**Hand-over note: powered prosthetic knee for a public limb service**

I visited the limb service of a public health insurer. It is about to tender for a self-contained powered prosthetic knee joint, 300 a year. Its above-knee wearers walk well enough on the flat, but can't climb stairs foot over foot or rise from a chair without using their arms. The knee has to do that work for them.

What the tender will ask:

- Wearers up to 125 kg, and ISO 10328 at load level P6. No certificate, no bid.
- Bending from straight to 120 degrees, for kneeling and sitting.
- 100 N m at peak, 344 degrees a second and 600 W. Long stairs need 52 N m for ten minutes.
- A 16-hour day on one charge, recharged overnight.
- If the knee is switched off, runs flat or fails, it must not fold suddenly under a standing wearer. The service has had falls and was firm on this.
- Rain and street grit: IP45 as worn.

It must fit the couplings that the clinics stock. Each end carries the usual male pyramid: 17.5 mm across the flats at the tip, 11.5 mm high, flanks leaning 14 degrees, on a dome of 25 mm radius. Four M8 set screws grip it. A 30 mm tube follows below.

Shorter wearers set the height: no more than 280 mm between the two faces from which the pyramids rise. To go under trousers, the shank may be 100 mm wide and 135 mm deep with everything on it. Complete with battery and both couplings it may weigh 3.2 kg.

The service repairs its own stock in a central workshop. Its technicians must be able to change the electronics and the battery with hand tools.

**Design reasoning**

**What stairs ask of the joint**

The wearer's weight is 125 × 9.81 = 1,230 N. The peak of 100 N m at 344 deg/s (6.0 rad/s) is 600 W, so the three ratings describe one working point. Stairs and rising use the middle of the travel, so the torque matters most there. For the P6 fatigue load I take 140 N m of bending at each pyramid.

**A screw behind the knee**

A motor and reducer on the knee axis would give even torque over the whole travel. But 40 mm of motor over its windings, some 35 mm of reducer and two 10 mm bearings make 95 mm. Walls and cover bring that past the 100 mm limit.

A linear drive in the calf uses the height instead. A 12 × 4 ball screw pushes a crank on the knee head, from a pivot 15 mm ahead of and 177 mm below the knee axis. The pins stand 208 mm apart when straight and 141 mm when fully bent, a stroke of 67 mm.

A motor in line below the screw doesn't fit. Foot 10, motor 40, thrust bearings 14, nut 34 and stroke 67 make 165 mm, against 141. So the nut turns, on a hollow shaft inside a frameless motor, and the screw's tail travels through the motor. The rod eye keeps the screw from turning.

**The crank sets the torque curve**

The controller's 30 A give 2.25 N m at the rotor. At 90 per cent efficiency, 100 N m need a ratio of 49, so a crank under 31.4 mm could never reach it. I choose 39 mm, starting 43 degrees above the rear horizontal.

| Bend | Lever | Ratio | Torque at 30 A |
|---|---|---|---|
| 0° | 22 mm | 35 | 71 N m |
| 60° | 39 mm | 61 | limited to 100 N m |
| 120° | 15 mm | 24 | 48 N m |

The full 100 N m is there from 22 to 94 degrees. The motor's rated 0.96 N m gives 0.96 × 61.3 × 0.9 = 53 N m at best.

**Force through pins and bearings**

At the current limit the screw carries 2.25 × 0.9 × 2π / 0.004 = 3.2 kN. The screw is rated at 8.8 kN, and the angular-contact pair at 7 kN axially. The dry bush in the eye sees 3,200 / (8 × 12) = 33 MPa, and the two in the actuator's foot 20 MPa. The knee turns on a 12 mm hardened axle in two needle bearings. Their middles are 50 mm apart, so 140 N m sideways put 2.8 kN on each. Screw and weight add up to 2.2 kN, and the bearings' life under these 5 kN is to be tested.

A polyurethane bumper ends extension, and two rubber pads end flexion. Metal backs both, so a torn pad doesn't let the screw run to its end. Solid struts and buttresses in the cheeks lead the stop forces to the axle's bosses.

**The shank is frame and housing in one**

The frame is two A356 castings, joined by seven M4 screws and two dowels. Investment casting suits 300 pairs a year: it forms the curved 2.2 mm walls, ribs and bosses together, where die casting would need a steel tool for a short run. Splitting the frame at its middle opens each half to the tool and lets head and actuator be laid in. Joint faces, foot and seats are milled.

The head is milled from 7075, which keeps its axle bore and pin bore true to each other. The actuator's housing, nose and foot are turned from 7075.

**Pyramids and the load under them**

At its narrowest the pyramid's neck is 14.4 mm square with a 6.75 mm bore. Bent across its corners it has a section modulus of 343 mm³, so 140 N m give 408 MPa, or about 570 with the notch. I use stainless 420, tempered to 32 HRC for toughness. A square spigot takes the leg's torsion, and an M8 screw draws it home.

The lower pyramid stands on the hub of a 7 mm plate. Four strain gauges round the hub tell the controller how the wearer loads the leg. They and their board lie under gel.

**Eight cells across the shin**

Eight 18650 cells in series give 28.8 V and 86.4 Wh. Upright, four abreast, they would take 76 of the 80 mm inside. Lying across in two staggered columns they are 65 mm wide, which leaves room for boards on the left. A nylon carrier, sintered from powder, holds them without tooling.

On the protection board two switches in parallel share the pack's current. One alone may reach 158 °C, against its 150, in air of 45 °C. Two make half the heat between them, which brings them to about 45 + 113 / 2 = 102 °C. A pack for more current needs this sum again.

A full or cold pack can't take back braking energy. A chopper then puts a 2.2 ohm resistor across the supply: 35.3² / 2.2 = 566 W in bursts, into a thick pad of the right half.

**Resistance without power**

The screw runs back freely, so something must hold it when the supply is gone. A spring brake for 2 N m would take about 15 W to stay open, and 86.4 / 15 is under six hours.

Instead, the break contacts of two relays short the motor's phases. Their own springs close them as soon as the coils lose their current, and they are soldered into the motor's leads so that no loose plug can defeat them. Holding them open takes about 0.35 W. I estimate the shorted damping at 142 N m s/rad at the longest lever, so 100 N m bend the knee at 40 deg/s.

**Water, leads and the moving gap**

A silicone cover with bellows bridges the knee. The slot through which the rod enters the frame stays open, so I assume some water gets in. The pack's ends are potted, the boards varnished, and drains sit at the foot.

No cable crosses the knee. The motor and encoder leads leave low on the actuator, which swings by only 8 degrees.

**Assembly and repair**

Pack, protection board and brake resistor go into the right half as one wired unit. Head, actuator and relay board follow, then the left half, the pivot pin, the foot and its sensor plate. Control and drive boards go in last, under a side panel with seven screws. For repair, couplings and cover come off first. The control and drive boards are then behind the panel, but a new battery, protection board or relay board means parting the frame.

**Check against the brief**

- **Wearer and P6:** to be tested. The load pulses from nought, so half of the pyramid's 570 MPa alternates: 285, against a fatigue strength of about 450, which this mean stress cuts to 320. P6's static loads, and the plate and M8 screw that share this bending, must still be worked out before the test.
- **Travel, 0 to 120 degrees:** met; the head meets the bumper at 0 and the pads at 120, where the rod eye clears the nose by 141 − 23.5 − 116.5 = 1 mm.
- **100 N m:** met from 22 to 94 degrees, missed at both ends (71 and 48 N m). Full bend takes twice the motor (100 / 48), so I ask the service whether mid-travel will do, for the 52 N m too.
- **52 N m for ten minutes:** to be tested near 60 degrees, where the motor's rated torque is enough only above 52 / (0.96 × 61.3) = 88 per cent efficiency, and my 90 is assumed, so the drive's friction must be measured; missed towards the ends: 0.96 × 35 × 0.9 = 30 N m when straight. The motor then makes about 25 W, and the closed calf sheds about 10, so I expect the winding's thermistor to warn after some ten minutes. The coil of the spring brake that is asked for below adds some 15 W and brings that forward. A better path for the heat, or a coil that holds on less, must be found before the ten minutes are tested.
- **344 deg/s and 600 W:** missed together with 100 N m at the pack's nominal 28.8 V. At the longest lever the rotor turns at 3,500 rpm, where the peak voltage between two leads, at 0.075 × 2/√3 = 0.087 V s/rad, is 32 V before any current flows. There even the speed alone needs a fuller pack or a weakened field. Speed on its own is to be tested. Power on its own is missed too, as 24 A × 28.8 V = 691 W from the pack don't cover what the motor draws. The motor needs fewer turns and more amperes. With its losses it draws some 800 W from a pack laid out for 24 A: 28 A at 28.8 V, and 33 A once the cells are down to 3 V each. So winding, drive, relays and pack have to be worked out together.
- **16 hours:** to be tested. After the relays' 5.6 Wh, the pack allows 5 W on average, and that brake's 15 W while the knee moves must come out of it.
- **Overnight charge:** met; 3.0 Ah at 2.1 A take about an hour and a half, plus the taper. Only the knee's own charger works.
- **No sudden fold:** missed near straight, where a wearer stands: 142 × (22/39)² = 45 N m s/rad let 100 N m bend it at 127 deg/s. Elsewhere to be tested, since the winding's inductance may cap the damping. At best the knee sinks slowly and doesn't lock, and it resists less near both ends. The rotor needs a spring brake, powered open only while the knee moves, with a hand release so that a dead knee can still be bent to sit or straightened to stand. Its torque, room, energy and heat are yet to be settled.
- **IP45:** to be tested with the cover on.
- **Couplings:** met; both pyramids are drawn 17.5 mm across the tip and 11.5 mm high, with 14 degree flanks on a 25 mm dome, for four M8 set screws each, and the tube is 30 mm.
- **Height:** met without the brake, 254 mm. At full bend the rod eye comes within 1 mm of the actuator's nose, so the brake must find its length in the 26 mm left.
- **Width and depth:** met as moulded, 90 and 121.5 mm. How far the pleats bulge at full bend is to be tested.
- **Mass:** to be checked once the brake is chosen. The pieces add up to 2.87 kg with couplings, the boards bare and the leads left out, which leaves 0.33 kg for these, for the spring brake and for what drive and pack may gain.
- **Hand-tool repair:** met for the control and drive boards, and for the pack with its protection board once the frame is parted and sealed again. Missed for the relay board, which needs a soldering iron, for the motor encoder's reader, whose cable is potted into the actuator's foot, and for the gauges' board, which lies under gel and is changed with the foot. The relay board needs locked screw terminals for the motor's three leads, whose room ahead of the actuator is still to be checked; the service must say if it accepts a whole foot as the gauges' spare, and an actuator foot as the reader's.

One weak spot remains. The frame dowels have 0.02 mm of play, so I expect to fit some 7 per cent of frames by hand.

**A knee that may still drop its wearer**

The model that follows doesn't yet have the spring brake, a remedy for the motor's heat, the relay board's screw terminals, or the new winding, drive, relays and pack. The brake and the P6 test hold up its release, the other changes only the bid.

design.py (build123d, millimetres) builds the pieces and their assembly, and ends with product, the parts list, where each made piece names the folder of its shop programs. Its other words: bodies: what moves as one, the first standing still; joins: how the copies of a body hold; joints: a tree, each at 0 in the pose drawn; stops: copies that meet at the end of a range; loops: pins that close a linkage; couples: gears, screws, belts and cables; cables: drawn only; order: each copy with the way it comes from, and how far; show: about six seconds of the product at work; stands: false if it is held, hung or bolted down; mounted: what a wall, door or bench holds; slings: cloth or cord fast to two bodies; bends: pressed aside as the other moves; in_place: wound, tied or threaded where it sits; carries: the load of its use; yearly: how many are made in a year; spec: the ratings, loads, sizes and flows of such a product; drives: what moves each axis; tools: tool points with their payload; unit: two parts of one bought reducer or screw. Part 1 of 4:

FILE: design.py
"""Powered prosthetic knee: a ball screw with a turning nut pushes a crank on the knee head."""

import functools
import math

from build123d import *

# Sizes count from the knee axis: x to the rear, y to the wearer's right, z up the shank.

# ---- Axes
BEND, BEND_MAX = 80, 120
AXIS_Z = 268
UPPER_ROOT, LOWER_ROOT = 39, 215
CRANK, CRANK_ANGLE = 39, 43  # above the rear horizontal, with the knee straight
PIVOT = (-15, -177)


def eye_at(bend):
    return CRANK * math.cos(math.radians(CRANK_ANGLE - bend)), CRANK * math.sin(math.radians(CRANK_ANGLE - bend))


def span_at(bend):
    return math.dist(eye_at(bend), PIVOT)


def lean_at(bend):
    return math.degrees(math.asin((eye_at(bend)[0] - PIVOT[0]) / span_at(bend)))


# ---- The calf: z, front x, rear x, half width, x of the widest line, fullness in front and behind
CALF = [
    (-192, -41.5, 41.5, 32.5, 0, 2.1, 2.1),
    (-160, -46.5, 41.5, 36.5, -6, 2.6, 2.3),
    (-112, -56, 41.5, 41.5, -14, 3.3, 2.5),
    (-85, -58.5, 40.5, 42.5, -16, 3.5, 2.6),
    (-68, -59, 38.5, 42.5, -16, 3.5, 2.7),
    (-56, -58.5, 30, 42.5, -16, 3.5, 3.6),
    (-43, -57.5, 20, 42, -16, 3.5, 5),
    (-26, -55.5, 16.5, 41.5, -16, 3.5, 5.5),
    (3, -48.5, 19.5, 39.5, -16, 3.5, 5),
    (18, -43, 13, 37, -17, 3.5, 4),
    (28, -36, 0, 32.5, -18, 3.5, 3.5),
    (32, -30, -9, 28, -19.5, 3.5, 3.5),
    (34, -24, -16, 23, -20, 3.5, 3.5),
]
CALF_LEVELS = [-193, -180, -166, -152, -138, -124, -111, -99, -89, -81, -74, -68, -62, -56, -50, -43, -35, -26, -16, -6, 3, 11, 18, 23, 27, 30, 32, 33.3, 34]
CALF_Z, FLANGE_H, ROOM_TOP = CALF[0][0], 8, 29
WALL = 2.2
ROUND = 40  # points round a section
FACET_AT, FACET_SLOPE = (-46.6, 2.5), 19
FRONT_BADGE_D, SIDE_BADGE_D, BADGE_T = 40, 31.6, 1

# ---- Frame halves
CHANNEL_W, WEB = 40, 2
SHELF_X, SHELF_Z = -34, 22
PAD_T, PAD_SIZE, PAD_ALONG, PAD_Y = 2, (14, 7), 27, 13.5
HUB_R, LUG_R = 12.5, 9
WALL_ANGLE = CRANK_ANGLE - BEND_MAX - math.degrees(math.acos((HUB_R - LUG_R) / CRANK))  # the crank lies flat on its pads
WALL_PLANE = Plane((0, 0, 0), (-math.sin(math.radians(WALL_ANGLE)), 0, math.cos(math.radians(WALL_ANGLE))), (-math.cos(math.radians(WALL_ANGLE)), 0, -math.sin(math.radians(WALL_ANGLE)))).offset(-HUB_R - PAD_T)
WALL_ENDS = [(p.X, p.Z) for p in (WALL_PLANE.from_local_coords((along, 0)) for along in (0, 36))]
LEDGE = [(-20.2, SHELF_Z), (-19.95, 17.5)]  # the head lies flat on it when the bumper has given 3 degrees
ANVIL_FROM, ANVIL_TO, ANVIL_Y, ANVIL_GAP = 34.5, 39.5, 9, 0.7  # the lugs lie on it when the pads have given a quarter
CHANNEL = [(SHELF_X, 50), (SHELF_X, SHELF_Z), *LEDGE, *WALL_ENDS, (WALL_ENDS[1][0], -55), (39.5, -64.5), (39.5, 50)]
ROD_SLOT_W, ROD_SLOT_FRONT, ROD_SLOT_REAR = 16, [(-3.2, -35), (-3.2, -52), (-4.5, -68)], [(19.5, -68), (24.5, -48)]  # its rear end is round about that line
AXLE_BOSS_D, AXLE_LAND_D, AXLE_BOSS_Y = 25, 24, 19.6
GREASE_AT, GREASE_Y = (0, -5.5), 39.5
DRAIN_D, DRAIN_Z = 3, -188.5
CHEEK_RIBS, RIB = [(-18, 25), (11, -17.5)], 2.4  # each runs from the axis to there
STOP_T, STOP_FROM, STOP_TO, STOP_GUSSET = 4, 16, 38, 3  # the wall behind the pads
STOP_RIB, STOP_SPINE = 3.2, [(0, 0), (4, -22), (6.5, -57)]  # in the cheek, it leads the stop's force back to the axle
BUTTRESS_FOOT = [(-3.5, -46), (5.5, -46)]  # between wall and spine the cheek is solid from the axle's boss down to here, past the anvil
PIVOT_BOSS_D, PIVOT_BOSS_Y, PIVOT_CAP_Y = 15.5, 11.2, 30
LONG_SEAT, SHORT_SEAT, FRAME_THREAD = 26, 7, 9
FRAME_SCREWS = [(-22.5, 12, LONG_SEAT), (-47, -26, LONG_SEAT), (-6.8, -51, LONG_SEAT), (-49.5, -86.5, LONG_SEAT), (36.5, -113, SHORT_SEAT), (35, -159, SHORT_SEAT), (-36, -175, SHORT_SEAT)]
COLUMN_D, HEAD_BOSS_D, HEAD_BORE_D = 7.5, 10.4, 7.6
BOSS_TIE = 5  # joins a boss to a wall or boss that stands too near for the casting's shell
DOWEL_D, DOWEL_L, DOWEL_HOLE, DOWEL_TIGHT, DOWEL_SLIP = 3, 10, 6, 2.98, 3.02
FRAME_DOWELS = [(-39, 12), (36.5, -187.5)]
BUMPER_SCREW_X, BUMPER_SCREW_Y = -28.5, 10
BUMPER_BLOCK, SHELF_BACKING, BROW = (-31.5, 12, -20, 21.8), (-39, 17.5, -28, 21.8), (-45, 19, -34.5, 40)  # x, z, x, z; they take the extension stop's force
STRUT_HEAD, STRUT_FOOT, STRUT_BLEND = [(-26, 21.8), (-17, 21.8), (2, 12)], [(-9, -8), (-14, -9), (-26, 14)], 2.5  # a strut in each cheek ties the block to the axle's boss
GROOVE_R, GROOVE_DEPTH, GROOVE_L, GROOVE_LEAN = 9, 0.9, 28, 12
GROOVE_START, GROOVE_STEP, GROOVE_ROW = (-11, -26), (-10.4, 5.5), 37
GROOVE_BARS, GROOVE_BAR_PITCH, GROOVE_BAR_W = 5, 5.5, 2
PORT_X, PORT_Y, PORT_Z, PORT_SLOT, PORT_WINDOW, PORT_SCREWS, PORT_WALL = 29.5, -24, -109, (25, 9), (11, 5), 17.5, 3.5  # the screws' heads clear the largest USB Type-C plug, 12.35 wide
PORT_FLANGE, PORT_BODY, PORT_RIM = 1.5, 6, 1.5

# ---- Side panel and what lies under it
JOINT_Y, GASKET_GAP, GASKET_T, SEAM_GAP, DECK_T, LAP = -30, 0.4, 0.5, 0.25, 2, 3
PANEL_Y = JOINT_Y - GASKET_GAP
PANEL_HEM = [(-66, -102, 0), (-40, -131, 7), (-28, -118, 14), (2, -118, 40), (25, -133, 7), (46, -103, 0)]  # x, z, radius
PANEL_SCREWS = [(-18, 25), (-42.5, -24.5), (-49.5, -66), (-38.5, -121.5), (22.5, -123.5), (23.5, -70), (11, -17.5)]
PANEL_BOSS_D, PANEL_BORE_D, PANEL_SEAT_Y, DECK_BOSS_D, DECK_BOSS_Y = 8.8, 6.4, -32.4, 6.4, -24
LAND_D, LAND_PLAY = 5, 0.2  # round each screw the panel bears on the deck, and so sets the gasket's squeeze
SIDE_BADGE_AT, SIDE_BADGE_Y = (-15, -26), -39.5
RADIO_WINDOW_D = 26  # under the badge
BUTTON_AT, BUTTON_D, DISH_D, DISH_Y, BUTTON_BOSS_Y = (-16, -50), 7, 13, -40.8, -39.3
BUTTON_PROUD, BUTTON_RIM, BUTTON_WEB, PLUNGER_D, PLUNGER_Y = 1.2, (10, 13, 0.4), 0.5, 3, -38
LIGHT_AT, LIGHT_D, LIGHT_STEM_D, LIGHT_Y = (-22, -6), 5, 3, (-40.2, -39, -36.4)
BUZZER_AT, BUZZER_RING, BUZZER_HOLES, BUZZER_HOLE_D = (10.5, -74.5), 2.7, 6, 1
VENT_D, VENT_T, VENT_BOSS = 9, 0.2, (10, 0.5)  # a membrane behind the buzzer's holes
MARK_D, MARK_Y = 2, 39
FLUTES, FLUTE_R, FLUTE_Y = [((-45, -81.5), (-11, -86.5)), ((-36, -92), (-11.5, -95.5)), ((-36, -101.5), (-12.5, -105))], 5, -39.6
SINK, SINK_Y, FLUTE_WALL = (-47, -111, -9, -77), -37.5, 1.7  # x, z, x, z
HEAT_PAD, HEAT_PAD_T = (-35, -101, -20, -79), 1.2  # the switches squeeze it to 0.9
BOARD_Y, POST_D, POST_BOSS_Y = -34, 5.5, -20.5
CONTROL_BOARD, CONTROL_T, CONTROL_HOLES = (-31, -63, 7.5, 6.5), 1, [(-17.5, 3), (4, -22), (-3, -58.5)]
DRIVE_BOARD, DRIVE_T, DRIVE_HOLES = (-37, -114, 12.5, -65), 1.6, [(8.5, -69.5), (6, -109.5), (-24, -109.5)]
DECK_WINDOW, DECK_NOTCHES, DECK_FILLET, DECK_CELL_D = (-40, -106, 17, -73.5), [(-20, -80, -6.5, -54.5), (-20, -80, 4.5, -65)], 4, 21
GUARD_BOARD, GUARD_T, GUARD_Y, GUARD_HOLES = [(-10, -65), (-10, -121), (12, -121), (23.5, -107), (23.5, -65)], 1.6, 31, [(-6, -69), (-6, -103), (11, -103)]
BRIDGE_INSET, BRIDGE_T, BRIDGE_HOLES = 10.5, 1, [(0, -12.25), (0, 12.25)]
BOARD_CORNER, CONTROL_CORNER, WIRE_HOLE_D, BRAKE_HOLE_D = 3, 7, 2.15, 1.75
FLAT_CABLE_X, DRIVE_FLAT_Z, SENSOR_SOCKET = -23.5, -70.6, (-1.8, -42)  # sockets
FLAT_CABLE_L, FLAT_GRIP, FLAT_SLACK, FLAT_MOUTH, FLAT_BOW = 30, 3.5, 0.4, 4.4, 1.8  # a stock jumper, 16 ways at 0.5, lies in a low bow between its sockets
CONTROL_FLAT_Z = DRIVE_FLAT_Z + FLAT_CABLE_L - FLAT_SLACK + 2 * (FLAT_MOUTH - FLAT_GRIP)
POWER_PINS_X, POWER_MOUTH, POWER_PLUG_L, BATTERY_SOCKET_Z, MOTOR_SOCKET_Z, CHARGE_SOCKET = 9, 13.2, 10.2, -82.2, -97.7, (-2.5, -69.8)
PACK_PADS, CELL_PADS, TAP_SOCKET, GUARD_SOCKET, BRIDGE_SOCKET = [(-6, -84), (-6, -89.5)], [(-6, -76), (-6, -96.5)], (6, -80), (6, -69.5), (-18, 0)
HEAVY_LEAD, PHASE_LEAD, POWER_LEADS, SOCKET_LEADS, SOCKET_MOUTH, TAP_WIRE, TAP_WIRE_Y, TAP_NOOK = 3, 2.6, 2.6, 1.5, 3.3, 0.6, 33.5, (-14.2, -57.5)  # wiring
RESISTOR, RESISTOR_AT, RESISTOR_Y, RESISTOR_SCREW_PITCH, RESISTOR_THREAD = (40, 30, 1), (-7, -139), 31, 20, 4.8  # on heat paste, it gives the braking heat to a thick pad of the right half
RESISTOR_SCREWS = [(RESISTOR_AT[0] + way * RESISTOR_SCREW_PITCH / 2, RESISTOR_AT[1]) for way in (1, -1)]
CUT_OUT, CUT_OUT_AT, RESISTOR_NTC, RESISTOR_TAGS, RESISTOR_TAG = (7, 10, 3), (-16.2, 6.5), (2, 3, 1), (-7, -11, -15), (3, 3, 0.5)  # its thermal fuse, thermistor and solder tags
RESISTOR_PAD = tuple(at + way * (size / 2 + 1) for way in (-1, 1) for at, size in zip(RESISTOR_AT, RESISTOR))
BRAKE_PADS, BRAKE_LEAD, BRAKE_NTC_PADS = [(-6.5, -112), (-6.5, -117)], 2, (-7.6, -108.1)
CLIP_AT, CLIP_ROOM, CLIP_L, CLIP_WALL, CLIP_SLIT = (-24, -116), (5, 3), 5, 0.8, 1.2  # on the deck, it takes the pull off the sensor plug
BATTERY_PITCH, MOTOR_PITCH = 5, 3.5  # XT30 and MR30 plugs
RELAY_BOARD, RELAY_T, RELAY_Y, RELAY_HOLES = [(-50.5, -108), (-47.5, -125), (-42.5, -141.5), (-27, -141.5), (-21.5, -108)], 1.6, 24, [(-29, -112), (-36, -137.5)]  # under the pack, ahead of the actuator
PHASE_ROWS, PHASE_PAD_PITCH, COIL_PADS, COIL_SOCKET = [(-40, -127), (-38.5, -131.6)], 4.3, (-34, -112.6), (-2.2, -109.6)
MOTOR_PADS, DRIVE_PADS = ([(x - k * PHASE_PAD_PITCH, z) for k in (-1, 0, 1)] for x, z in PHASE_ROWS)  # on the relay board, the leads from the motor and those to the drive board

# ---- Battery
CELL_D, CELL_L, CELL_PITCH, CELL_POST = 18.4, 65, 19.3, (6.6, 1.2)
CELL_X, CELL_Z, TOP_CELL_LEAN = -38, -38.2, 20
CELL_STEP = CELL_PITCH * math.cos(math.radians(30))
CELLS = [  # in series, from the plus end
    (CELL_X + CELL_STEP - CELL_PITCH * math.sin(math.radians(TOP_CELL_LEAN)), CELL_Z + CELL_PITCH * (0.5 + math.cos(math.radians(TOP_CELL_LEAN)))),
    *((CELL_X + CELL_STEP * (1 - k % 2), CELL_Z - (k - 1) * CELL_PITCH / 2) for k in range(6)),
    (CELL_X, CELL_Z - 3 * CELL_PITCH),
]
CARRIER_W, CARRIER_BORE, CARRIER_D, CARRIER_FILLET, CARRIER_BACK, CARRIER_GAP, EAR_D, EAR_Y = 47, 18.7, 21.3, 1.5, -11.1, 0.5, 7, 21
INNER_EAR, OUTER_EAR, OUTER_EAR_Y, OUTER_EAR_SEAT, EAR_PILOT = (-38, -22), (-18, -99), 35, 38, (2.3, 9)
DECK_EARS, DECK_EAR_Y, COLLAR_D = [(-27, 4.5), (-41, -110.5)], -17, 20.3  # two posts hold the pack's left end, and collars part its cells from the deck
CELL_RING = (8.5, 17.5, 0.3)
LINK_W, LINK_T, TAB_L, TAB_TURNS, LINER_D, LINER_T, TAP_HOLE_D = 10, 0.3, 12.5, (-10, 15), 17, 0.25, 5
LINER_Y = CELL_L / 2 + LINK_T + LINER_T
POTTING_Y, POTTING_LAP = (30.3, 33.1, 33.5), 0.4  # it seals links, tabs and solder joints to the rims of the cells' sleeves
CELL_GAP, POTTING_GAP, PACK_ROOM_CHAMFER = 1, 0.6, (1.7, 1.3)  # the castings keep so far from the cells' sleeves and from the potting
THERMISTOR, THERMISTOR_AT, THERMISTOR_PADS = (6, 3.6, 0.5), (-37, -79), (-7.6, -80)

# ---- Knee head, with the knee straight
HEAD_W, HEAD_TOP, HEAD_FRONT, HEAD_CHIN, HEAD_NECK_R, HEAD_CHAMFER, HEAD_CORNER = 38, 34, -19, 18, 8, 1, 1.5
HEAD_POCKETS, POCKET_D, POCKET_DEPTH, POCKET_CHAMFER = [(-9, 27), (2, 27), (13, 27), (14, 17)], 8, 5, 0.6
LIP_STEP, LIP_STEP_TO = 1.4, 21.2  # round the pyramid's land the top lies lower, and leaves a groove under the dome for the cover's lip
FORK_W, FORK_FLOORS, FORK_STEP_Z, FORK_R = 15.4, (18.5, 13), 27, 5
AXLE_D, AXLE_L, AXLE_BORE, AXLE_SEAT, AXLE_PRESS = 12, 58, 6, 37, 0.04
WASHER_D, WASHER_T = 20, 0.5
SEAL, SEAL_GROOVE = (20, 1.8), (3, 0.9)  # an O-ring in each cheek of the head runs on the frame's boss, squeezed by a sixth
MAGNET_D, MAGNET_H, HOLDER_D, HOLDER_H, HOLDER_STEM = 6, 2.5, 9, 3.2, 5
PIN_D, PIN_END_PLAY, PIN_THREAD, PIN_PLAY = 8, 0.1, 8.5, 0.02
CAP_D, CAP_H, CAP_BORE, CAP_SHANK, CAP_HOLE_D, CAP_HOLE_R = 12, 2.5, 12.5, 7, 2, 4.2
EYE_PIN_L, PIVOT_PIN_L = HEAD_W - 2 * CAP_H - PIN_END_PLAY, 2 * PIVOT_CAP_Y - PIN_END_PLAY
LEAD_IN, GLUE = 0.4, 0.05
BUMPER_TOPS, BUMPER_SEAT, BUMPER_PLAY = (26.5, 30), 25, 0.3
SPACER_D, SPACER_BORE = 4.5, 3.2  # the bumper's screws clamp on these

# ---- Male pyramid of the modular prosthetic system (load class P6 of ISO 10328), from the face under its dome
DOME_D, DOME_FLAT, DOME_R, DOME_H = 36.5, 26, 25, UPPER_ROOT - HEAD_TOP
SEAM_D, SEAM_STEP = 24.5, 0.4  # the ring round the pyramid's root
DOME_CENTRE = DOME_H - math.sqrt(DOME_R**2 - (DOME_FLAT / 2) ** 2)
PYRAMID_TIP, PYRAMID_H, PYRAMID_TAPER_H, PYRAMID_ANGLE, PYRAMID_CORNERS = 17.5, 11.5, 9, 14, 21.5
PYRAMID_NECK = PYRAMID_TIP - 2 * PYRAMID_TAPER_H * math.tan(math.radians(PYRAMID_ANGLE))
ROOT_R, CORNER_ROOT_R = 2.5, (SEAM_D - PYRAMID_CORNERS) / 2  # the flanks and the corners blend into the dome's flat
DOME_LAND_D, DOME_RELIEF = 32, 0.3  # it bears no further out than the sensor plate's hub
SPIGOT, SPIGOT_PLAY, SPIGOT_R, SPIGOT_L = 18, 0.05, 4, 4.5  # the square clocks the pyramid and takes the leg's torsion
SEAT_R, SEAT_DEPTH, SEAT_WEB = 3.5, 5, 5.5
DRAW_SCREW_L, DRAW_THREAD, DRAW_WASHER, DRAW_ROOM_D = 16, 10.5, (8.4, 16, 1.6), 17  # an M8 screw of class 12.9 draws it home with 35 N m

# ---- Foot of the shank
FOOT_END_R, FOOT_RING_H, FOOT_RING_WALL, FOOT_BOSS_D, FOOT_FILLET = 29, 11, 3, 9, 3.5
FOOT_BOLTS = [(sx * x, sy * y) for x, y in ((34, 11.5), (13.5, 25.5)) for sx in (1, -1) for sy in (1, -1)]
FOOT_DOWELS, FOOT_DOWEL_L, FOOT_DOWEL_IN, DOWEL_SLOT = [(0, 27.5), (0, -27.5)], 20, 5, 3.8  # one in each half; the left one stands in slots
FOOT_OPENING = 9.5
SOLE_Z, SOLE_EDGE, FOOT_BOLT_SINK = DOME_H - LOWER_ROOT, 5, 4
PLATE_H = CALF_Z - FOOT_RING_H - SOLE_Z
PLATE_HUB_H, HUB_FILLET, PLATE_DRAINS = SEAT_DEPTH + SEAT_WEB, 2, [(35, 0), (-35, 0)]
GEL_H, BRIDGE_SOCKET_BODY = 9.5, (5.2, 8, 2.9)  # soft gel covers the gauges, the bridge board and its plug
GAUGE, GAUGE_R, GAUGE_TURNS, GAUGE_LEADS = (11, 4, 0.2), 24, (40, 140, 220, 320), 1.27  # of each one's two grids, load stretches the inner and shortens the outer
GAUGE_SPINS = (0, 0, 180, 180)  # lead 1 takes 3.3 V on all four; the left two lie end for end, with its grid outward, so that left and right add up

# ---- Actuator, along its axis from the lower pivot, but the screw and the eye from the eye pin
SCREW_D, LEAD, BALL_GROOVE, SCREW_TOP, SCREW_END, JOURNAL = 12, 4, (2.5, 1.15), 23.5, 129.5, (8, 13)
NUT_D, NUT_FROM, NUT_SEAT, NUT_TO, NUT_RECESS = 24, 77, 87, 111, (15, 5)
NUT_THREAD, NUT_NECK, FINE, RELIEF = 20, 18.4, 1, 2
TAIL_D, TAIL_H, COUNTERSINK_D, SUNK_HEAD_D = 13.5, 2.5, 6.8, 6.7  # for ISO 10642 M3
EYE_W, EYE_SHANK_D, EYE_BLANK_D, EYE_CONE, EYE_TAPER, EYE_DOWEL_Z, EYE_DOWEL_L = 15, 13, 24, (20, 6), 7, -17, 14
MOTOR_D, STACK_FROM, STACK_TO, WINDING_H, WINDING_RIM, MOTOR_GAP_D, AIR_GAP, ROTOR_BORE, ROTOR_OVER, SLOTS, POLES = 50, 32.5, 64.5, 4, 1.6, 35, 0.6, 26, 1, 18, 20
THRUST, THRUST_FROM, THRUST_BALL, THRUST_BALLS, THRUST_CLEAR = (30, 42, 7), 72, 3, 22, 38.5
THRUST_TO = THRUST_FROM + 2 * THRUST[2]
TAIL_BEARING, TAIL_BEARING_RINGS, TAIL_BEARING_FROM, TAIL_PRESS = (17, 26, 5), (19.9, 20.1), 13.5, 0.01
HOUSING_D, HOUSING_NECK_D, HOUSING_FROM, HOUSING_CONE, HOUSING_TO, WINDING_ROOM = 55, 47, 10, (68, 73), 93, (48.6, 69.3)
NOSE_THREAD = 44
FOOT_SCREWS, FOOT_SCREW_Z, FOOT_SCREW_SINK, FOOT_THREAD = range(0, 360, 60), 15, 0.25, 6.5  # the foot slides straight in, and six screws hold it
KEY_TURN, KEY_Z, KEY_L, KEY_HOLE, KEY_NOTCH = 30, 13, 8, 6.5, 5  # a dowel in a notch clocks it
LEAD_HOLE_D, LEAD_HOLE_Z, LEAD_HOLE_TURN = 9, 26.5, 205
ENCODER_HOLE_D, ENCODER_HOLE_R, ENCODER_HOLE_TURN = 3.5, 19.5, 210
LEAD_BUSH, ENCODER_BUSH, BUSH_FLANGE = (7.5, 2.4), (2, 9.5), (1, 0.6)  # bore and length; the flange's width and thickness
STEM_D, STEM_FROM, STEM_CHAMFER, STEM_W, FOOT_FLANGE, FOOT_TO, FOOT_FLOOR, FOOT_ROOM_D, TAIL_ROOM = 30, -9, 4, 22, 8.5, 22, 18.5, 45, (15, 6.3)
NOSE_FLANGE, NOSE_COLLAR, NOSE_FLATS, NOSE_D, NOSE_BORE, NOSE_TO, NOSE_LID, NOSE_MOUTH = 95.2, (32, 100), 29, 26.4, 24.6, 116.5, 111.5, 13
WIPER_D, WIPER_BORE, WIPER_T = 18, 10.5, LEAD  # the felt presses into the groove, all the way round
SHAFT_HEAD, SHAFT_BORE, SHAFT_ROOM_TO, SHAFT_LOCK_Z, LOCK_THREAD, RING_SEAT = (34, 92), 14.25, 40, 89.3, 28, (20, 26)
LOCK_RING_D, LOCK_RING_H, LOCK_RING_FLATS = 34, 6.5, 32
CODE_RING, READER, READER_SCREW_R = (32, 21.9, 2), (44, 27, 1.6, 1.2), 18.5

# ---- Dry bushes on the two pins (ISO 3547)
PLAIN_OD, PLAIN_LEAD, EYE_BUSH_L, FOOT_BUSH_L = 10, 0.6, 12, 10

# ---- Needle bearing HK1210
KNEE_BORE = 12  # shaft diameter, inside the needles
KNEE_OD = 16  # outside diameter, once pressed in
KNEE_L = 10  # width
KNEE_NEEDLE = 1.5  # needle diameter
KNEE_N = 22  # needles
KNEE_WALL = 0.5  # cup wall
KNEE_SEAT = KNEE_OD - 0.02  # R6, as light metal asks

# ---- Cover
SLEEVE = [row for row in CALF if not -60 < row[0] < 0]  # it bridges the hollow of the knee
COVER_PLAY, COVER_WALL, COVER_HOLE, COVER_BUTTON_D = 0.3, 1.6, 37.4, 15
COVER_LIP, COVER_LIP_D, COVER_BEAD, SLEEVE_RINGS, BEAD_RING = DOME_LAND_D - 1, 39.5, 0.3, 28, 26  # a flat lip lies in the groove under the upper dome, and a bead grips the calf under the bellows; the sole's hole is loose, to drain
DUCT_W, DUCT_DEPTH = 10, 0.8  # inside, a groove leads the buzzer's sound to the button's hole
SOLE_RING_D, SOLE_RING_H, SOLE_RIB = 45, 1.5, (1.6, 25, (34, 26.5))
ROOT = [(-1, 23), (-0.6, 17), (0, -8), (0.5, -44), (1, -70)]  # z of the bellows' root, from the front to the rear
PLEATS = [  # crests and valleys in turn: x and z in front, at the side and behind; half width; fullness. The rear ones are deep enough to unfold over the crank of the straight knee
    ((-55.5, 38), (-8, -1), (58, -68), 45, 3),
    ((-36, 38), (-6.5, 1), (36.5, -49.5), 42.2, 3.8),
    ((-33, 51.5), (-4.5, 3), (57, -51.5), 44.5, 3),
    ((-17, 43.5), (-2.5, 4), (39, -38.5), 42.2, 3.6),
    ((-8, 54.5), (-0.5, 5), (54, -39.5), 44, 3),
    ((6, 42.5), (1.5, 5.5), (43.5, -32), 42, 3.4),
    ((21, 48.5), (3.5, 6), (52.5, -29.5), 43.5, 3),
]
CROWN = [((-32, 30.5), (-2, 22), (33.5, 38.5), 34.5, 2.8), ((-23, 35.2), (0, 34), (27, 39), 23.5, 2.5)]  # as PLEATS, on the knee head
KNEECAP = [(-39, -54.5, -54, 10), (-35, -59, -53, 20), (-24, -58, -50, 28), (-12, -55.5, -45, 32.5), (0, -53, -39, 36.5), (9, -51.5, -34, 38), (16, -50, -35, 33.5), (20.5, -43, -37, 20)]  # z, front x, x and half width at its sides
SHIELD, SHIELD_T, SHIELD_R = [(-70, -42), (-50.5, -37), (-42, -14), (-27, 5), (-43, 19), (-70, 19)], 1.3, 3  # side view of the field that the ribs stand on
KNEECAP_RIBS = [(-27, -63.5, 24, 5, 9), (-13, -63, 28.5, 3.2, 3.2), (-1.5, -62.5, 32, 3.2, 3.2), (11, -60.5, 34.5, 4.5, 4)]  # z, front x, half width, height above and below
FRONT_WINDOW = [(-66, -95), (-40, -133), (-48, -186)]
REAR_OPENING = [(48, -88), (22, -147), (45, -202)]

# ---- Bought adapters, from the face under the pyramid's dome
ADAPTER_D, ADAPTER_RIM, ADAPTER_ROOM, ADAPTER_H, ADAPTER_SCREW_Z, GRIP_SCREW_L = 36, 32, 27, 17, 6.3, 10
SOCKET_NECK, CLAMP_BAND, CLAMP_FROM, CLAMP_LUG = (39, 4), (37, 16), 16.5, (21.5, 11, 8)
CLAMP_Z = CLAMP_FROM + CLAMP_BAND[1] / 2
TUBE, TUBE_FROM, TUBE_SOCKET = (30, 2), 19.5, (33, 39)

# ---- Screws: pitch, clearance hole, key
METRIC = {2: (0.4, 2.4, 1.5), 2.5: (0.45, 2.9, 2), 3: (0.5, 3.4, 2.5), 4: (0.7, 4.5, 3), 5: (0.8, 5.5, 4), 8: (1.25, 9, 6)}
CAP_HEAD, BUTTON_HEAD = {2: 3.8, 4: 7, 5: 8.5, 8: 13}, {2.5: (4.7, 1.4, 1.5), 3: (5.7, 1.65, 2)}
DRILL_POINT, FAR = 118, 60
UP, DOWN, RIGHT, LEFT, AHEAD, BEHIND = (0, 0, 1), (0, 0, -1), (0, 1, 0), (0, -1, 0), (-1, 0, 0), (1, 0, 0)
LOW = (Align.CENTER, Align.CENTER, Align.MIN)


# ---------------------------------------------------------------- Features that many pieces have


def facing(point, way):
    """The place at a point whose z axis points that way."""
    return Plane(point, z_dir=way).location


def on_side(at, y, way):
    return Plane((at[0], y, at[1]), BEHIND, way).location


def radial(turn, r, z):
    way = Vector(1, 0, 0).rotate(Axis.Z, turn)
    return facing(way * r + Vector(0, 0, z), way)


def turned(profile):
    """A solid of revolution from (diameter, z) corners."""
    with BuildPart() as solid:
        with BuildSketch(Plane.XZ):
            Polygon(*[(d / 2, z) for d, z in profile], align=None)
        revolve(axis=Axis.Z)
    return solid.part


def across(sketch, y0, y1):
    """A side-view sketch, drawn out from y0 to y1."""
    with BuildPart() as prism:
        extrude(Plane.XZ.offset(-y0) * sketch, amount=abs(y1 - y0), dir=(0, math.copysign(1, y1 - y0), 0))
    return prism.part


def discs(centres, d):
    with BuildSketch() as sketch:
        with Locations(*[at[:2] for at in centres]):
            Circle(d / 2)
    return sketch.sketch


def corners_of(x0, y0, x1, y1):
    return [(x0, y0), (x1, y0), (x1, y1), (x0, y1)]


def patch(corners, radius):
    x0, z0, x1, z1 = corners
    with BuildSketch() as sketch:
        with Locations(((x0 + x1) / 2, (z0 + z1) / 2)):
            RectangleRounded(x1 - x0, z1 - z0, radius)
    return sketch.sketch


def outline(points, grow=0):
    with BuildSketch() as sketch:
        with BuildLine():
            Polyline(*points, close=True)
        make_face()
        if grow:
            offset(amount=grow)
    return sketch.sketch


def point_of(d):
    return d / 2 / math.tan(math.radians(DRILL_POINT / 2))


def drilled(d, depth, lead_in=0, above=1):
    """A hole down from z = 0 that ends in the drill's point."""
    mouth = [(d + 2 * lead_in, 0), (d, -lead_in)] if lead_in else []
    return turned([(0, above), (d + 2 * lead_in, above), *mouth, (d, -depth), (0, -depth - point_of(d))])


def core_hole(size, depth):
    """Diameter and depth of the hole for a thread."""
    return size - METRIC[size][0], depth + 2 * METRIC[size][0]


def tapped(size, depth, above=1):
    d, deep = core_hole(size, depth)
    return turned([(0, above), (size, above), (size, -depth), (d, -depth), (d, -deep), (0, -deep - point_of(d))])


def bored(d, depth, lead_in=LEAD_IN):
    """A through bore down from z = 0, with a lead-in at each end."""
    return turned([(0, 0), (d + 2 * lead_in, 0), (d, -lead_in), (d, lead_in - depth), (d + 2 * lead_in, -depth), (0, -depth)])


def sunk(sketch, depth):
    """A pocket down from z = 0, with a lead-in."""
    with BuildPart() as pocket:
        extrude(sketch, amount=depth, dir=DOWN)
        extrude(Pos(0, 0, -LEAD_IN) * sketch, amount=LEAD_IN, taper=-45)
    return pocket.part


def square(width, radius):
    return patch((-width / 2, -width / 2, width / 2, width / 2), radius)


def capsule(a, b, r):
    a, b = Vector(a), Vector(b)
    with BuildPart() as solid:
        with BuildSketch(Plane.XZ):
            SlotCenterToCenter((b - a).length, 2 * r, rotation=90)
            split(bisect_by=Plane.YZ)
        revolve(axis=Axis.Z)
    return Plane((a + b) / 2, Vector(0, a.Y, 0).cross(b - a).cross(b - a), b - a).location * solid.part


# ---------------------------------------------------------------- The calf's flowing shape


def row_at(rows, z):
    """The sizes at z, on smooth curves through the rows that never overshoot them."""
    z = min(max(z, rows[0][0]), rows[-1][0])
    k = max(i for i in range(len(rows) - 1) if rows[i][0] <= z)
    h = rows[k + 1][0] - rows[k][0]
    t = (z - rows[k][0]) / h

    def slope(i, c):
        p, q = ((rows[j + 1][c] - rows[j][c]) / (rows[j + 1][0] - rows[j][0]) for j in (max(i - 1, 0), min(i, len(rows) - 2)))
        return 2 * p * q / (p + q) if p * q > 0 else 0

    return [(1 - t) ** 2 * ((1 + 2 * t) * rows[k][c] + t * h * slope(k, c)) + t * t * ((3 - 2 * t) * rows[k + 1][c] + (t - 1) * h * slope(k + 1, c)) for c in range(1, len(rows[0]))]


def section_at(rows, z, grow=0):
    """The row at z of the body grown by so much all round."""
    here, low, high = (row_at(rows, z + step) for step in (0, -2, 2))
    out = [grow * min(math.hypot(1, (b - a) / 4), 2) for a, b in zip(low[:3], high[:3])]
    return [here[0] - out[0], here[1] + out[1], here[2] + out[2], *here[3:]]


def turns(start=0):
    return [math.radians(start + 360 * k / ROUND) for k in range(ROUND)]


def unit(turn, fullness):
    """A point of a rounded square; fullness 2 is a circle."""
    u, v = math.cos(turn), math.sin(turn)
    size = (abs(u) ** fullness + abs(v) ** fullness) ** (1 / fullness)
    return u / size, v / size


def girth(section, z, turn):
    front, rear, half, widest, full_front, full_rear = section
    u, v = unit(turn, full_rear if math.cos(turn) > 0 else full_front)
    return Vector(widest + u * (rear - widest if u > 0 else widest - front), half * v, z)


def flank(x, z):
    """The point of the calf's right side at x and z."""
    front, rear, half, widest, full_front, full_rear = section_at(CALF, z)
    u, n = ((x - widest) / (rear - widest), full_rear) if x > widest else ((widest - x) / (widest - front), full_front)
    return Vector(x, half * (1 - u**n) ** (1 / n), z)


def flank_normal(x, z):
    return (flank(x, z + 1) - flank(x, z - 1)).cross(flank(x + 1, z) - flank(x - 1, z)).normalized()


def hoop(points):
    """Two splines that close smoothly through a ring of points."""
    arcs = []
    for start in (0, ROUND // 2):
        ends = [(8 * (points[(k + 1) % ROUND] - points[k - 1]) - points[(k + 2) % ROUND] + points[k - 2]) / 12 for k in (start, start + ROUND // 2)]
        arcs.append(Edge.make_spline([points[(start + k) % ROUND] for k in range(ROUND // 2 + 1)], ends, parameters=list(range(ROUND // 2 + 1)), scale=False))
    return arcs


def lofted(rows, levels, grow=0, seam=9):
    return Solid.make_loft([Wire(hoop([girth(section_at(rows, z, grow), z, t) for t in turns(seam)])) for z in levels])


def steps(first, last, count):
    return [first + (last - first) * k / count for k in range(count + 1)]


FACET = Plane((FACET_AT[0], 0, FACET_AT[1]), RIGHT, Vector(AHEAD).rotate(Axis.Y, FACET_SLOPE))
PORT = Plane((PORT_X, PORT_Y, PORT_Z), UP, BEHIND)


@functools.cache
def calf(inside=False):
    """The outer body of frame and panel, or the room in it."""
    floor = CALF_Z + FLANGE_H
    with BuildPart() as body:
        add(lofted(CALF, [floor, *(z for z in CALF_LEVELS if floor + 8 < z < ROOM_TOP), ROOM_TOP], -WALL) if inside else lofted(CALF, CALF_LEVELS))
        split(bisect_by=FACET.offset(-WALL * inside), keep=Keep.BOTTOM)
    return body.part


def foot_oval(inset=0):
    """The outline of the calf's foot: four arcs."""
    length, width = CALF[0][2], CALF[0][3]
    centre, bulge = length - FOOT_END_R, width - FOOT_END_R
    turn = math.atan2((centre**2 - bulge**2) / (2 * bulge), centre)
    x, y = centre + (FOOT_END_R - inset) * math.cos(turn), (FOOT_END_R - inset) * math.sin(turn)
    with BuildSketch() as sketch:
        with BuildLine():
            for way in (1, -1):
                ThreePointArc((way * x, -way * y), (way * (length - inset), 0), (way * x, way * y))
                ThreePointArc((way * x, way * y), (0, way * (width - inset)), (-way * x, way * y))
        make_face()
    return sketch.sketch


def panel_zone(grow=0):
    """The side view of all that lies above the panel's hem."""
    with BuildSketch() as sketch:
        with BuildLine():
            FilletPolyline(*[p[:2] for p in PANEL_HEM], radius=[p[2] for p in PANEL_HEM[1:-1]])
            Polyline(PANEL_HEM[-1][:2], (PANEL_HEM[-1][0], FAR), (PANEL_HEM[0][0], FAR), PANEL_HEM[0][:2])
        make_face()
        if grow:
            offset(amount=grow)
    return sketch.sketch


# ---------------------------------------------------------------- Frame


def groove_axes():
    """The six grooves of the right half: both ends of the line that their round bottom is centred on."""
    along = Vector(-math.sin(math.radians(GROOVE_LEAN)), -math.cos(math.radians(GROOVE_LEAN)))
    lines = []
    for row in range(2):
        for k in range(3):
            ends = [Vector(GROOVE_START) + Vector(GROOVE_STEP) * k + along * (row * GROOVE_ROW + far) for far in (0, GROOVE_L)]
            lines.append([flank(p.X, p.Y) + flank_normal(p.X, p.Y) * (GROOVE_R - GROOVE_DEPTH) for p in ends])
    return lines


def frame_outside(side, stock=0):
    """The solid outer shape of the right (1) or left (-1) half."""
    with BuildPart() as half:
        add(calf())
        with Locations((0, side * (FAR / 2 - stock), CALF_Z - stock)):
            Box(4 * FAR, FAR, 5 * FAR, align=LOW, mode=Mode.INTERSECT)
        if side > 0:
            grooves = [capsule(a, b, GROOVE_R) for a, b in groove_axes()]
            a, b = groove_axes()[1]
            bars = [facing((a + b) / 2, b - a) * Pos(0, 0, (k - GROOVE_BARS // 2) * GROOVE_BAR_PITCH) * Solid.make_cylinder(2 * GROOVE_R, GROOVE_BAR_W, Plane.XY.offset(-GROOVE_BAR_W / 2)) for k in range(GROOVE_BARS)]
            grooves[1] = grooves[1] - bars
            add(grooves, mode=Mode.SUBTRACT)
        else:
            add(across(panel_zone(), JOINT_Y - stock, -FAR), mode=Mode.SUBTRACT)
            add(across(discs(CONTROL_HOLES + DRIVE_HOLES, POST_D), JOINT_Y - stock, BOARD_Y - stock))
    return half.part


def on_wall(along, behind=0):
    point = WALL_PLANE.from_local_coords((along, 0, -behind))
    return point.X, point.Z


def rib(a, b, width):
    with BuildSketch() as sketch:
        SlotCenterPoint((Vector(a) + Vector(b)) / 2, a, width)
    return sketch.sketch


def anvil():
    """Side view of the metal stop below the flexion pads."""
    return outline([on_wall(ANVIL_FROM, 1), (WALL_ENDS[1][0] - 1, -50), on_wall(ANVIL_TO, ANVIL_GAP - PAD_T), on_wall(ANVIL_FROM, ANVIL_GAP - PAD_T)])


def rod_slot(side):
    """The opening in the channel's floor for screw and eye."""
    low, high = (Vector(x, 0, z) for x, z in ROD_SLOT_REAR)
    with BuildPart() as slot:
        add(across(outline([*ROD_SLOT_FRONT, *ROD_SLOT_REAR, (ROD_SLOT_REAR[1][0], ROD_SLOT_FRONT[0][1])]), -ROD_SLOT_W / 2, ROD_SLOT_W / 2))
        with Locations(Plane(low, RIGHT, high - low)):
            Cylinder(ROD_SLOT_W / 2, (high - low).length, align=LOW)
        split(bisect_by=Plane.XZ.offset(side * 2), keep=Keep.BOTTOM if side > 0 else Keep.TOP)
    return slot.part


def stop_strut():
    """Side view of the bumper's block, the axle's boss and the strut between them, blended into one."""
    with BuildSketch() as strut:
        add(patch(BUMPER_BLOCK, 1.5))
        add(discs(FRAME_SCREWS[:1], HEAD_BOSS_D))
        Circle(AXLE_BOSS_D / 2)
        add(outline([*STRUT_HEAD, *STRUT_FOOT][::-1]))
        offset(amount=STRUT_BLEND)
        offset(amount=-STRUT_BLEND)
    return strut.sketch


def stop_buttress():
    """Side view of the solid buttress that ties the flexion stop to the axle's boss, and of the spine that runs on to the channel's floor, blended into one."""
    with BuildSketch() as buttress:
        add(outline([(0, 0), on_wall(0, WEB / 2), on_wall(STOP_TO, WEB / 2), *BUTTRESS_FOOT, STOP_SPINE[1]]))
        add([rib(a, b, STOP_RIB) for a, b in zip(STOP_SPINE, STOP_SPINE[1:])])
        add(rib(BUTTRESS_FOOT[0], FRAME_SCREWS[2][:2], STOP_RIB))
        offset(amount=STRUT_BLEND)
        offset(amount=-STRUT_BLEND)
    return buttress.sketch


def frame_walls():
    """Side view of the web round the channel, the cheek's ribs, and the columns for screws and dowels."""
    with BuildSketch() as walls:
        add(outline(CHANNEL, WEB))
        add(outline(CHANNEL), mode=Mode.SUBTRACT)
        add(anvil())
        add(stop_strut())
        add([rib((0, 0), end, RIB) for end in CHEEK_RIBS])
        add(stop_buttress())
        add(outline([on_wall(STOP_FROM - 4), on_wall(STOP_FROM - 4, WEB), on_wall(STOP_FROM, STOP_T), on_wall(STOP_TO, STOP_T), FRAME_SCREWS[2][:2], CHANNEL[-3], WALL_ENDS[1]][::-1]))
        add(rib((0, 0), on_wall(0, WEB - STOP_RIB - 0.3), 2 * STOP_RIB))
        add(discs(FRAME_SCREWS + FRAME_DOWELS, COLUMN_D))
        add(rib(FRAME_SCREWS[5][:2], (CALF[0][2], FRAME_SCREWS[5][1]), BOSS_TIE))
        add([patch(block, 1.5) for block in (SHELF_BACKING, BROW)])
    return walls.sketch


def head_seat(x, z, d):
    """The room for a frame screw's head; in the rear wall it is open."""
    with BuildSketch() as room:
        if x > 0:
            SlotCenterPoint((x + d, z), (x, z), d)
        else:
            add(discs([(x, z)], d))
    return room.sketch


def deck_window():
    """The cells' ends and the drive board's tall parts reach through the deck."""
    with BuildSketch() as window:
        add(discs(CELLS, DECK_CELL_D))
        add(liner_outline())
        add([patch(DECK_WINDOW, 3), *(patch(notch, 2) for notch in DECK_NOTCHES)])
        offset(amount=DECK_FILLET)
        offset(amount=-DECK_FILLET)
    return window.sketch


def pack_room(side):
    """Walls and bosses give way round the cells' ends, where they stand out of the carrier."""
    d, top, (inset, drop) = CELL_D + 2 * CELL_GAP, POTTING_Y[2] + POTTING_GAP, PACK_ROOM_CHAMFER
    room = solid_of([(d, CARRIER_W / 2 - CELL_GAP), (d, top - drop), (d - 2 * inset, top)])
    return [on_side(at, 0, (0, side, 0)) * room for at in CELLS]

def pivot_boss(side, stock):
    """It reaches down to the foot's face, and the foot's opening goes round it."""
    with BuildSketch() as boss:
        SlotCenterPoint((PIVOT[0], CALF_Z), PIVOT, PIVOT_BOSS_D)
    return across(boss.sketch, side * (PIVOT_BOSS_Y - stock), side * FAR)


def frame_hollow(side, stock=0):
    """All that the inner die forms in a half: the room between its walls and bosses, the channel and the openings."""
    with BuildPart() as solid:
        add(across(frame_walls(), -side * FAR, side * FAR))
        add(pivot_boss(side, stock))
        if side > 0:
            for x, z, seat in FRAME_SCREWS:
                add(across(head_seat(x, z, HEAD_BOSS_D), seat - WEB, FAR))
            add(across(discs([INNER_EAR], EAR_D), CARRIER_W / 2, FAR))
            add(across(rib(INNER_EAR, FRAME_SCREWS[1][:2], BOSS_TIE), LONG_SEAT - WEB, FAR))
            add(across(discs([OUTER_EAR], PANEL_BOSS_D), OUTER_EAR_Y, FAR))
            add(across(discs(GUARD_HOLES, POST_D), GUARD_Y - stock, FAR))
            add(across(discs(RELAY_HOLES, POST_D), RELAY_Y - stock, FAR))
            add(across(patch(RESISTOR_PAD, 2), RESISTOR_Y - stock, FAR))
        else:
            add(across(panel_zone(LAP), JOINT_Y + DECK_T, -FAR))
            add(across(discs(PANEL_SCREWS, DECK_BOSS_D), DECK_BOSS_Y, -FAR))
            add(across(discs(CONTROL_HOLES, POST_D), POST_BOSS_Y, -FAR))
            with BuildSketch(PORT.offset(-PORT_WALL)):
                with Locations((0, -PORT_SLOT[1] / 2 - PORT_RIM)):
                    RectangleRounded(PORT_SLOT[0] + 2 * PORT_RIM, FAR, PORT_SLOT[1] / 2 + PORT_RIM, align=(Align.CENTER, Align.MIN))
            extrude(amount=FAR)
    with BuildPart() as channel:
        add(across(outline(CHANNEL), -side * 2, side * CHANNEL_W / 2))
        add(across(anvil(), side * ANVIL_Y, side * FAR), mode=Mode.SUBTRACT)
        add(across(discs([(0, 0)], AXLE_LAND_D), side * (AXLE_BOSS_Y - stock), side * FAR), mode=Mode.SUBTRACT)
        with Locations(WALL_PLANE.location * Pos(PAD_ALONG, side * CHANNEL_W / 2)):  # leaves a gusset where the buttress meets the wall
            Box(STOP_TO - STOP_FROM, STOP_GUSSET, STOP_GUSSET, rotation=(45, 0, 0), mode=Mode.SUBTRACT)
        add(rod_slot(side))
    with BuildPart() as opening:
        extrude(Plane.XY.offset(CALF_Z - 2) * foot_oval(FOOT_OPENING), amount=FLANGE_H + 4, dir=UP)
        add(pivot_boss(side, stock), mode=Mode.SUBTRACT)
    with BuildPart() as hollow:
        add(calf(inside=True))
        split(bisect_by=Plane.XZ.offset(side * 2), keep=Keep.BOTTOM if side > 0 else Keep.TOP)
        add(solid.part, mode=Mode.SUBTRACT)
        add(channel.part)
        add(opening.part)
        if side < 0:
            add(across(deck_window(), JOINT_Y + DECK_T + 1, JOINT_Y - stock))
        else:
            add(across(discs([(0, 0)], KNEE_OD - 1.6), 0, AXLE_L / 2 + 7))
            add(pack_room(side))
    return hollow.part


def frame_holes(side):
    """The holes that both halves have."""
    return [
        *(on_side(at, 0, (0, -side, 0)) * drilled(DOWEL_TIGHT if side > 0 else DOWEL_SLIP, DOWEL_HOLE + 1, LEAD_IN) for at in FRAME_DOWELS),
        on_side(PIVOT, side * PIVOT_BOSS_Y, (0, -side, 0)) * drilled(PIN_D, FAR, LEAD_IN),
        across(discs([PIVOT], CAP_BORE), side * PIVOT_CAP_Y, side * FAR),
        on_side((0, 0), side * AXLE_BOSS_Y, (0, -side, 0)) * turned([(0, 1), (KNEE_SEAT + 2 * LEAD_IN, 1), (KNEE_SEAT + 2 * LEAD_IN, 0), (KNEE_SEAT, -LEAD_IN), (KNEE_SEAT, -KNEE_L - 1), (0, -KNEE_L - 1)]),
        *(facing((x, y, CALF_Z), DOWN) * tapped(4, FLANGE_H - 0.5) for x, y in FOOT_BOLTS if y * side > 0),
        *(facing((x, y, CALF_Z), DOWN) * drilled(DOWEL_TIGHT, DOWEL_HOLE + 1, LEAD_IN) for x, y in FOOT_DOWELS if y * side > 0),
        facing((CALF[0][1], 0, DRAIN_Z), AHEAD) * drilled(DRAIN_D, FOOT_OPENING + 1, above=2),  # the drain, half in each
        facing((BUMPER_SCREW_X, side * BUMPER_SCREW_Y, SHELF_Z), UP) * tapped(3, 6),
    ]


def make_right_half():
    with BuildPart() as half:
        add(frame_outside(1))
        add(frame_hollow(1), mode=Mode.SUBTRACT)
        add(frame_holes(1), mode=Mode.SUBTRACT)
        add(across(discs(FRAME_SCREWS, METRIC[4][1]), -1, FAR), mode=Mode.SUBTRACT)
        add([across(head_seat(x, z, HEAD_BORE_D), seat, FAR) for x, z, seat in FRAME_SCREWS], mode=Mode.SUBTRACT)
        add(across(discs([OUTER_EAR], METRIC[3][1]), 0, FAR), mode=Mode.SUBTRACT)
        add(across(discs([OUTER_EAR], PANEL_BORE_D), OUTER_EAR_SEAT, FAR), mode=Mode.SUBTRACT)
        add(on_side(INNER_EAR, CARRIER_W / 2, LEFT) * tapped(3, 8), mode=Mode.SUBTRACT)
        add([on_side(at, y, LEFT) * tapped(2.5, 5.2) for y, holes in ((GUARD_Y, GUARD_HOLES), (RELAY_Y, RELAY_HOLES)) for at in holes], mode=Mode.SUBTRACT)
        add([on_side(at, RESISTOR_Y, LEFT) * tapped(2.5, RESISTOR_THREAD) for at in RESISTOR_SCREWS], mode=Mode.SUBTRACT)
        add(on_side(GREASE_AT, GREASE_Y, RIGHT) * tapped(3, 5, above=2), mode=Mode.SUBTRACT)  # for greasing the knee bearing
        add(across(discs([(0, 0)], MARK_D), MARK_Y, FAR), mode=Mode.SUBTRACT)  # the knee-axis mark
    return half.part


def make_left_half():
    with BuildPart() as half:
        add(frame_outside(-1))
        add(frame_hollow(-1), mode=Mode.SUBTRACT)
        add(frame_holes(-1), mode=Mode.SUBTRACT)
        add([on_side(at, 0, RIGHT) * tapped(4, FRAME_THREAD + 1.2) for at in FRAME_SCREWS], mode=Mode.SUBTRACT)
        add([on_side(at, JOINT_Y, LEFT) * tapped(3, 7) for at in PANEL_SCREWS], mode=Mode.SUBTRACT)
        add([on_side(at, BOARD_Y, LEFT) * tapped(2.5, 7) for at in CONTROL_HOLES + DRIVE_HOLES], mode=Mode.SUBTRACT)
        add(across(discs(DECK_EARS, METRIC[3][1]), JOINT_Y - 1, JOINT_Y + DECK_T + 1), mode=Mode.SUBTRACT)
        with BuildSketch(PORT):  # the charge socket's slot
            SlotOverall(*PORT_SLOT)
        extrude(amount=FAR, mode=Mode.SUBTRACT)
        with BuildSketch(PORT):
            SlotOverall(*PORT_WINDOW)
        extrude(amount=-PORT_WALL - 0.5, mode=Mode.SUBTRACT)
        add([PORT.location * Pos(way * PORT_SCREWS / 2, 0) * tapped(2, PORT_WALL + 1) for way in (1, -1)], mode=Mode.SUBTRACT)
    return half.part


def flutes(grow=0):
    return [capsule((a[0], FLUTE_Y - FLUTE_R, a[1]), (b[0], FLUTE_Y - FLUTE_R, b[1]), FLUTE_R + grow) for a, b in FLUTES]


def panel_outside(stock=0):
    with BuildPart() as panel:
        add(calf())
        add(across(panel_zone(-SEAM_GAP), PANEL_Y + stock, -FAR), mode=Mode.INTERSECT)
        add(flutes(), mode=Mode.SUBTRACT)
        add(across(discs([SIDE_BADGE_AT], SIDE_BADGE_D + 0.6), SIDE_BADGE_Y, -FAR), mode=Mode.SUBTRACT)
        add(on_side(BUTTON_AT, DISH_Y, LEFT) * turned([(0, 0), (DISH_D - 3.5, 0), (DISH_D + 0.5, 2), (0, 2)]), mode=Mode.SUBTRACT)
    return panel.part


def vent_seat():
    """The flat behind the buzzer's holes, facing inward."""
    point, normal = (Vector(v.X, -v.Y, v.Z) for v in (flank(*BUZZER_AT), flank_normal(*BUZZER_AT)))
    return facing(point - normal * (WALL + VENT_BOSS[1]), -normal)


def panel_hollow():
    with BuildPart() as hollow:
        add(calf(inside=True))
        add(across(panel_zone(-SEAM_GAP - LAP) - discs(PANEL_SCREWS, PANEL_BOSS_D), PANEL_Y + 2, -FAR), mode=Mode.INTERSECT)
        add(across(patch(SINK, 4), SINK_Y, -FAR), mode=Mode.SUBTRACT)
        add(flutes(FLUTE_WALL), mode=Mode.SUBTRACT)
        add(across(discs([SIDE_BADGE_AT], SIDE_BADGE_D + 4), SIDE_BADGE_Y + 1.5, -FAR), mode=Mode.SUBTRACT)
        add(across(discs([SIDE_BADGE_AT], RADIO_WINDOW_D), PANEL_Y, SIDE_BADGE_Y - 1))
        add(across(discs([BUTTON_AT], DISH_D + 2), BUTTON_BOSS_Y, -FAR), mode=Mode.SUBTRACT)
        add(across(discs([LIGHT_AT], LIGHT_D + 3), SINK_Y, -FAR), mode=Mode.SUBTRACT)
        with Locations(vent_seat()):
            Cylinder(VENT_BOSS[0] / 2, WALL, align=(Align.CENTER, Align.CENTER, Align.MAX), mode=Mode.SUBTRACT)
        add(pack_room(-1))
    return hollow.part


def buzzer_holes():
    return [(BUZZER_AT[0] + BUZZER_RING * math.sin(k * math.tau / BUZZER_HOLES), BUZZER_AT[1] + BUZZER_RING * math.cos(k * math.tau / BUZZER_HOLES)) for k in range(BUZZER_HOLES)]


@functools.cache
def make_side_panel():
    with BuildPart() as panel:
        add(panel_outside())
        add(panel_hollow(), mode=Mode.SUBTRACT)
        add(across(discs(PANEL_SCREWS, LAND_D), PANEL_Y, JOINT_Y))
        for centres, d, y in (
            (PANEL_SCREWS, METRIC[3][1], 0),
            (PANEL_SCREWS, PANEL_BORE_D, PANEL_SEAT_Y),
            ([BUTTON_AT], BUTTON_D, 0),
            ([LIGHT_AT], LIGHT_STEM_D + 0.2, 0),
            ([LIGHT_AT], LIGHT_D + 0.1, LIGHT_Y[1]),
            (buzzer_holes(), BUZZER_HOLE_D, 0),
            ([(0, 0)], MARK_D, -MARK_Y),
        ):
            add(across(discs(centres, d), y, -FAR), mode=Mode.SUBTRACT)
    return panel.part


def make_panel_gasket():
    """The panel's rim, in sheet that it squeezes by a fifth."""
    rim = max(make_side_panel().faces().filter_by(Plane.XZ).filter_by_position(Axis.Y, PANEL_Y - 0.01, PANEL_Y + 0.01), key=lambda face: face.area)
    with BuildPart() as gasket:
        extrude(Plane.XZ.offset(-PANEL_Y).to_local_coords(rim), amount=GASKET_T, dir=UP)
        with Locations(*PANEL_SCREWS):
            Hole(LAND_D / 2 + LAND_PLAY, FAR)
    return gasket.part


def sheet_of(sketch, thickness):
    with BuildPart() as sheet:
        extrude(sketch, amount=thickness, dir=UP)
    return sheet.part


def make_front_badge():
    return sheet_of(discs([(0, 0)], FRONT_BADGE_D), BADGE_T)


def make_side_badge():
    return sheet_of(discs([(0, 0)], SIDE_BADGE_D), BADGE_T)


def make_heat_pad():
    return sheet_of(patch(HEAT_PAD, 1), HEAT_PAD_T)


def make_flexion_pad():
    with BuildPart() as pad:
        with BuildSketch():
            SlotOverall(*PAD_SIZE)
        extrude(amount=PAD_T)
    return pad.part


def make_button():
    """A key on a web that flexes, within a rim that is glued to the panel; z points outward from the rim's seat."""
    top, tip, d, (inner, outer, rim) = BUTTON_BOSS_Y - DISH_Y + BUTTON_PROUD, BUTTON_BOSS_Y - PLUNGER_Y, BUTTON_D - 0.2, BUTTON_RIM
    back = -rim - BUTTON_WEB
    return turned([(0, tip), (PLUNGER_D, tip), (PLUNGER_D + 0.4, back), (outer, back), (outer, 0), (inner, 0), (inner - rim, -rim), (d, -rim), (d - 0.2, top - 0.5), (d - 1.2, top), (0, top)])


def light_pipe_profile():
    top, tip = LIGHT_Y[1] - LIGHT_Y[0], LIGHT_Y[1] - LIGHT_Y[2]
    return [(LIGHT_STEM_D - 0.6, tip), (LIGHT_STEM_D, tip + 0.3), (LIGHT_STEM_D, 0), (LIGHT_D, 0), (LIGHT_D, top)]


def solid_of(profile):
    return turned([(0, profile[0][1]), *profile, (0, profile[-1][1])])


def make_light_pipe():
    return solid_of(light_pipe_profile())


def bumper_block():
    return across(outline([(SHELF_X + BUMPER_PLAY, SHELF_Z), (HEAD_FRONT, SHELF_Z), (HEAD_FRONT, BUMPER_TOPS[1] - 1), (HEAD_FRONT - 1, BUMPER_TOPS[1]), (HEAD_FRONT - 4, BUMPER_TOPS[1]), (SHELF_X + BUMPER_PLAY, BUMPER_TOPS[0])]), BUMPER_PLAY - CHANNEL_W / 2, CHANNEL_W / 2 - BUMPER_PLAY)


def make_extension_bumper():
    with BuildPart() as bumper:
        add(bumper_block())
        with Locations(*[(BUMPER_SCREW_X, way * BUMPER_SCREW_Y, BUMPER_TOPS[1]) for way in (1, -1)]):
            CounterBoreHole(SPACER_D / 2, PANEL_BORE_D / 2, BUMPER_TOPS[1] - BUMPER_SEAT)
    return bumper.part


# ---------------------------------------------------------------- Foot of the shank


def foot_ring_room():
    with BuildSketch() as room:
        add(foot_oval(FOOT_RING_WALL))
        add(discs(FOOT_BOLTS, FOOT_BOSS_D) + discs(FOOT_DOWELS, COLUMN_D - 1), mode=Mode.SUBTRACT)
        add(foot_oval(FOOT_OPENING), mode=Mode.ADD)
        offset(amount=-FOOT_FILLET)
        offset(amount=FOOT_FILLET)
    return room.sketch


def dowel_slot():
    with BuildSketch() as slot:
        with Locations(FOOT_DOWELS[1]):
            SlotOverall(DOWEL_SLOT, DOWEL_SLIP, rotation=90)
    return slot.sketch
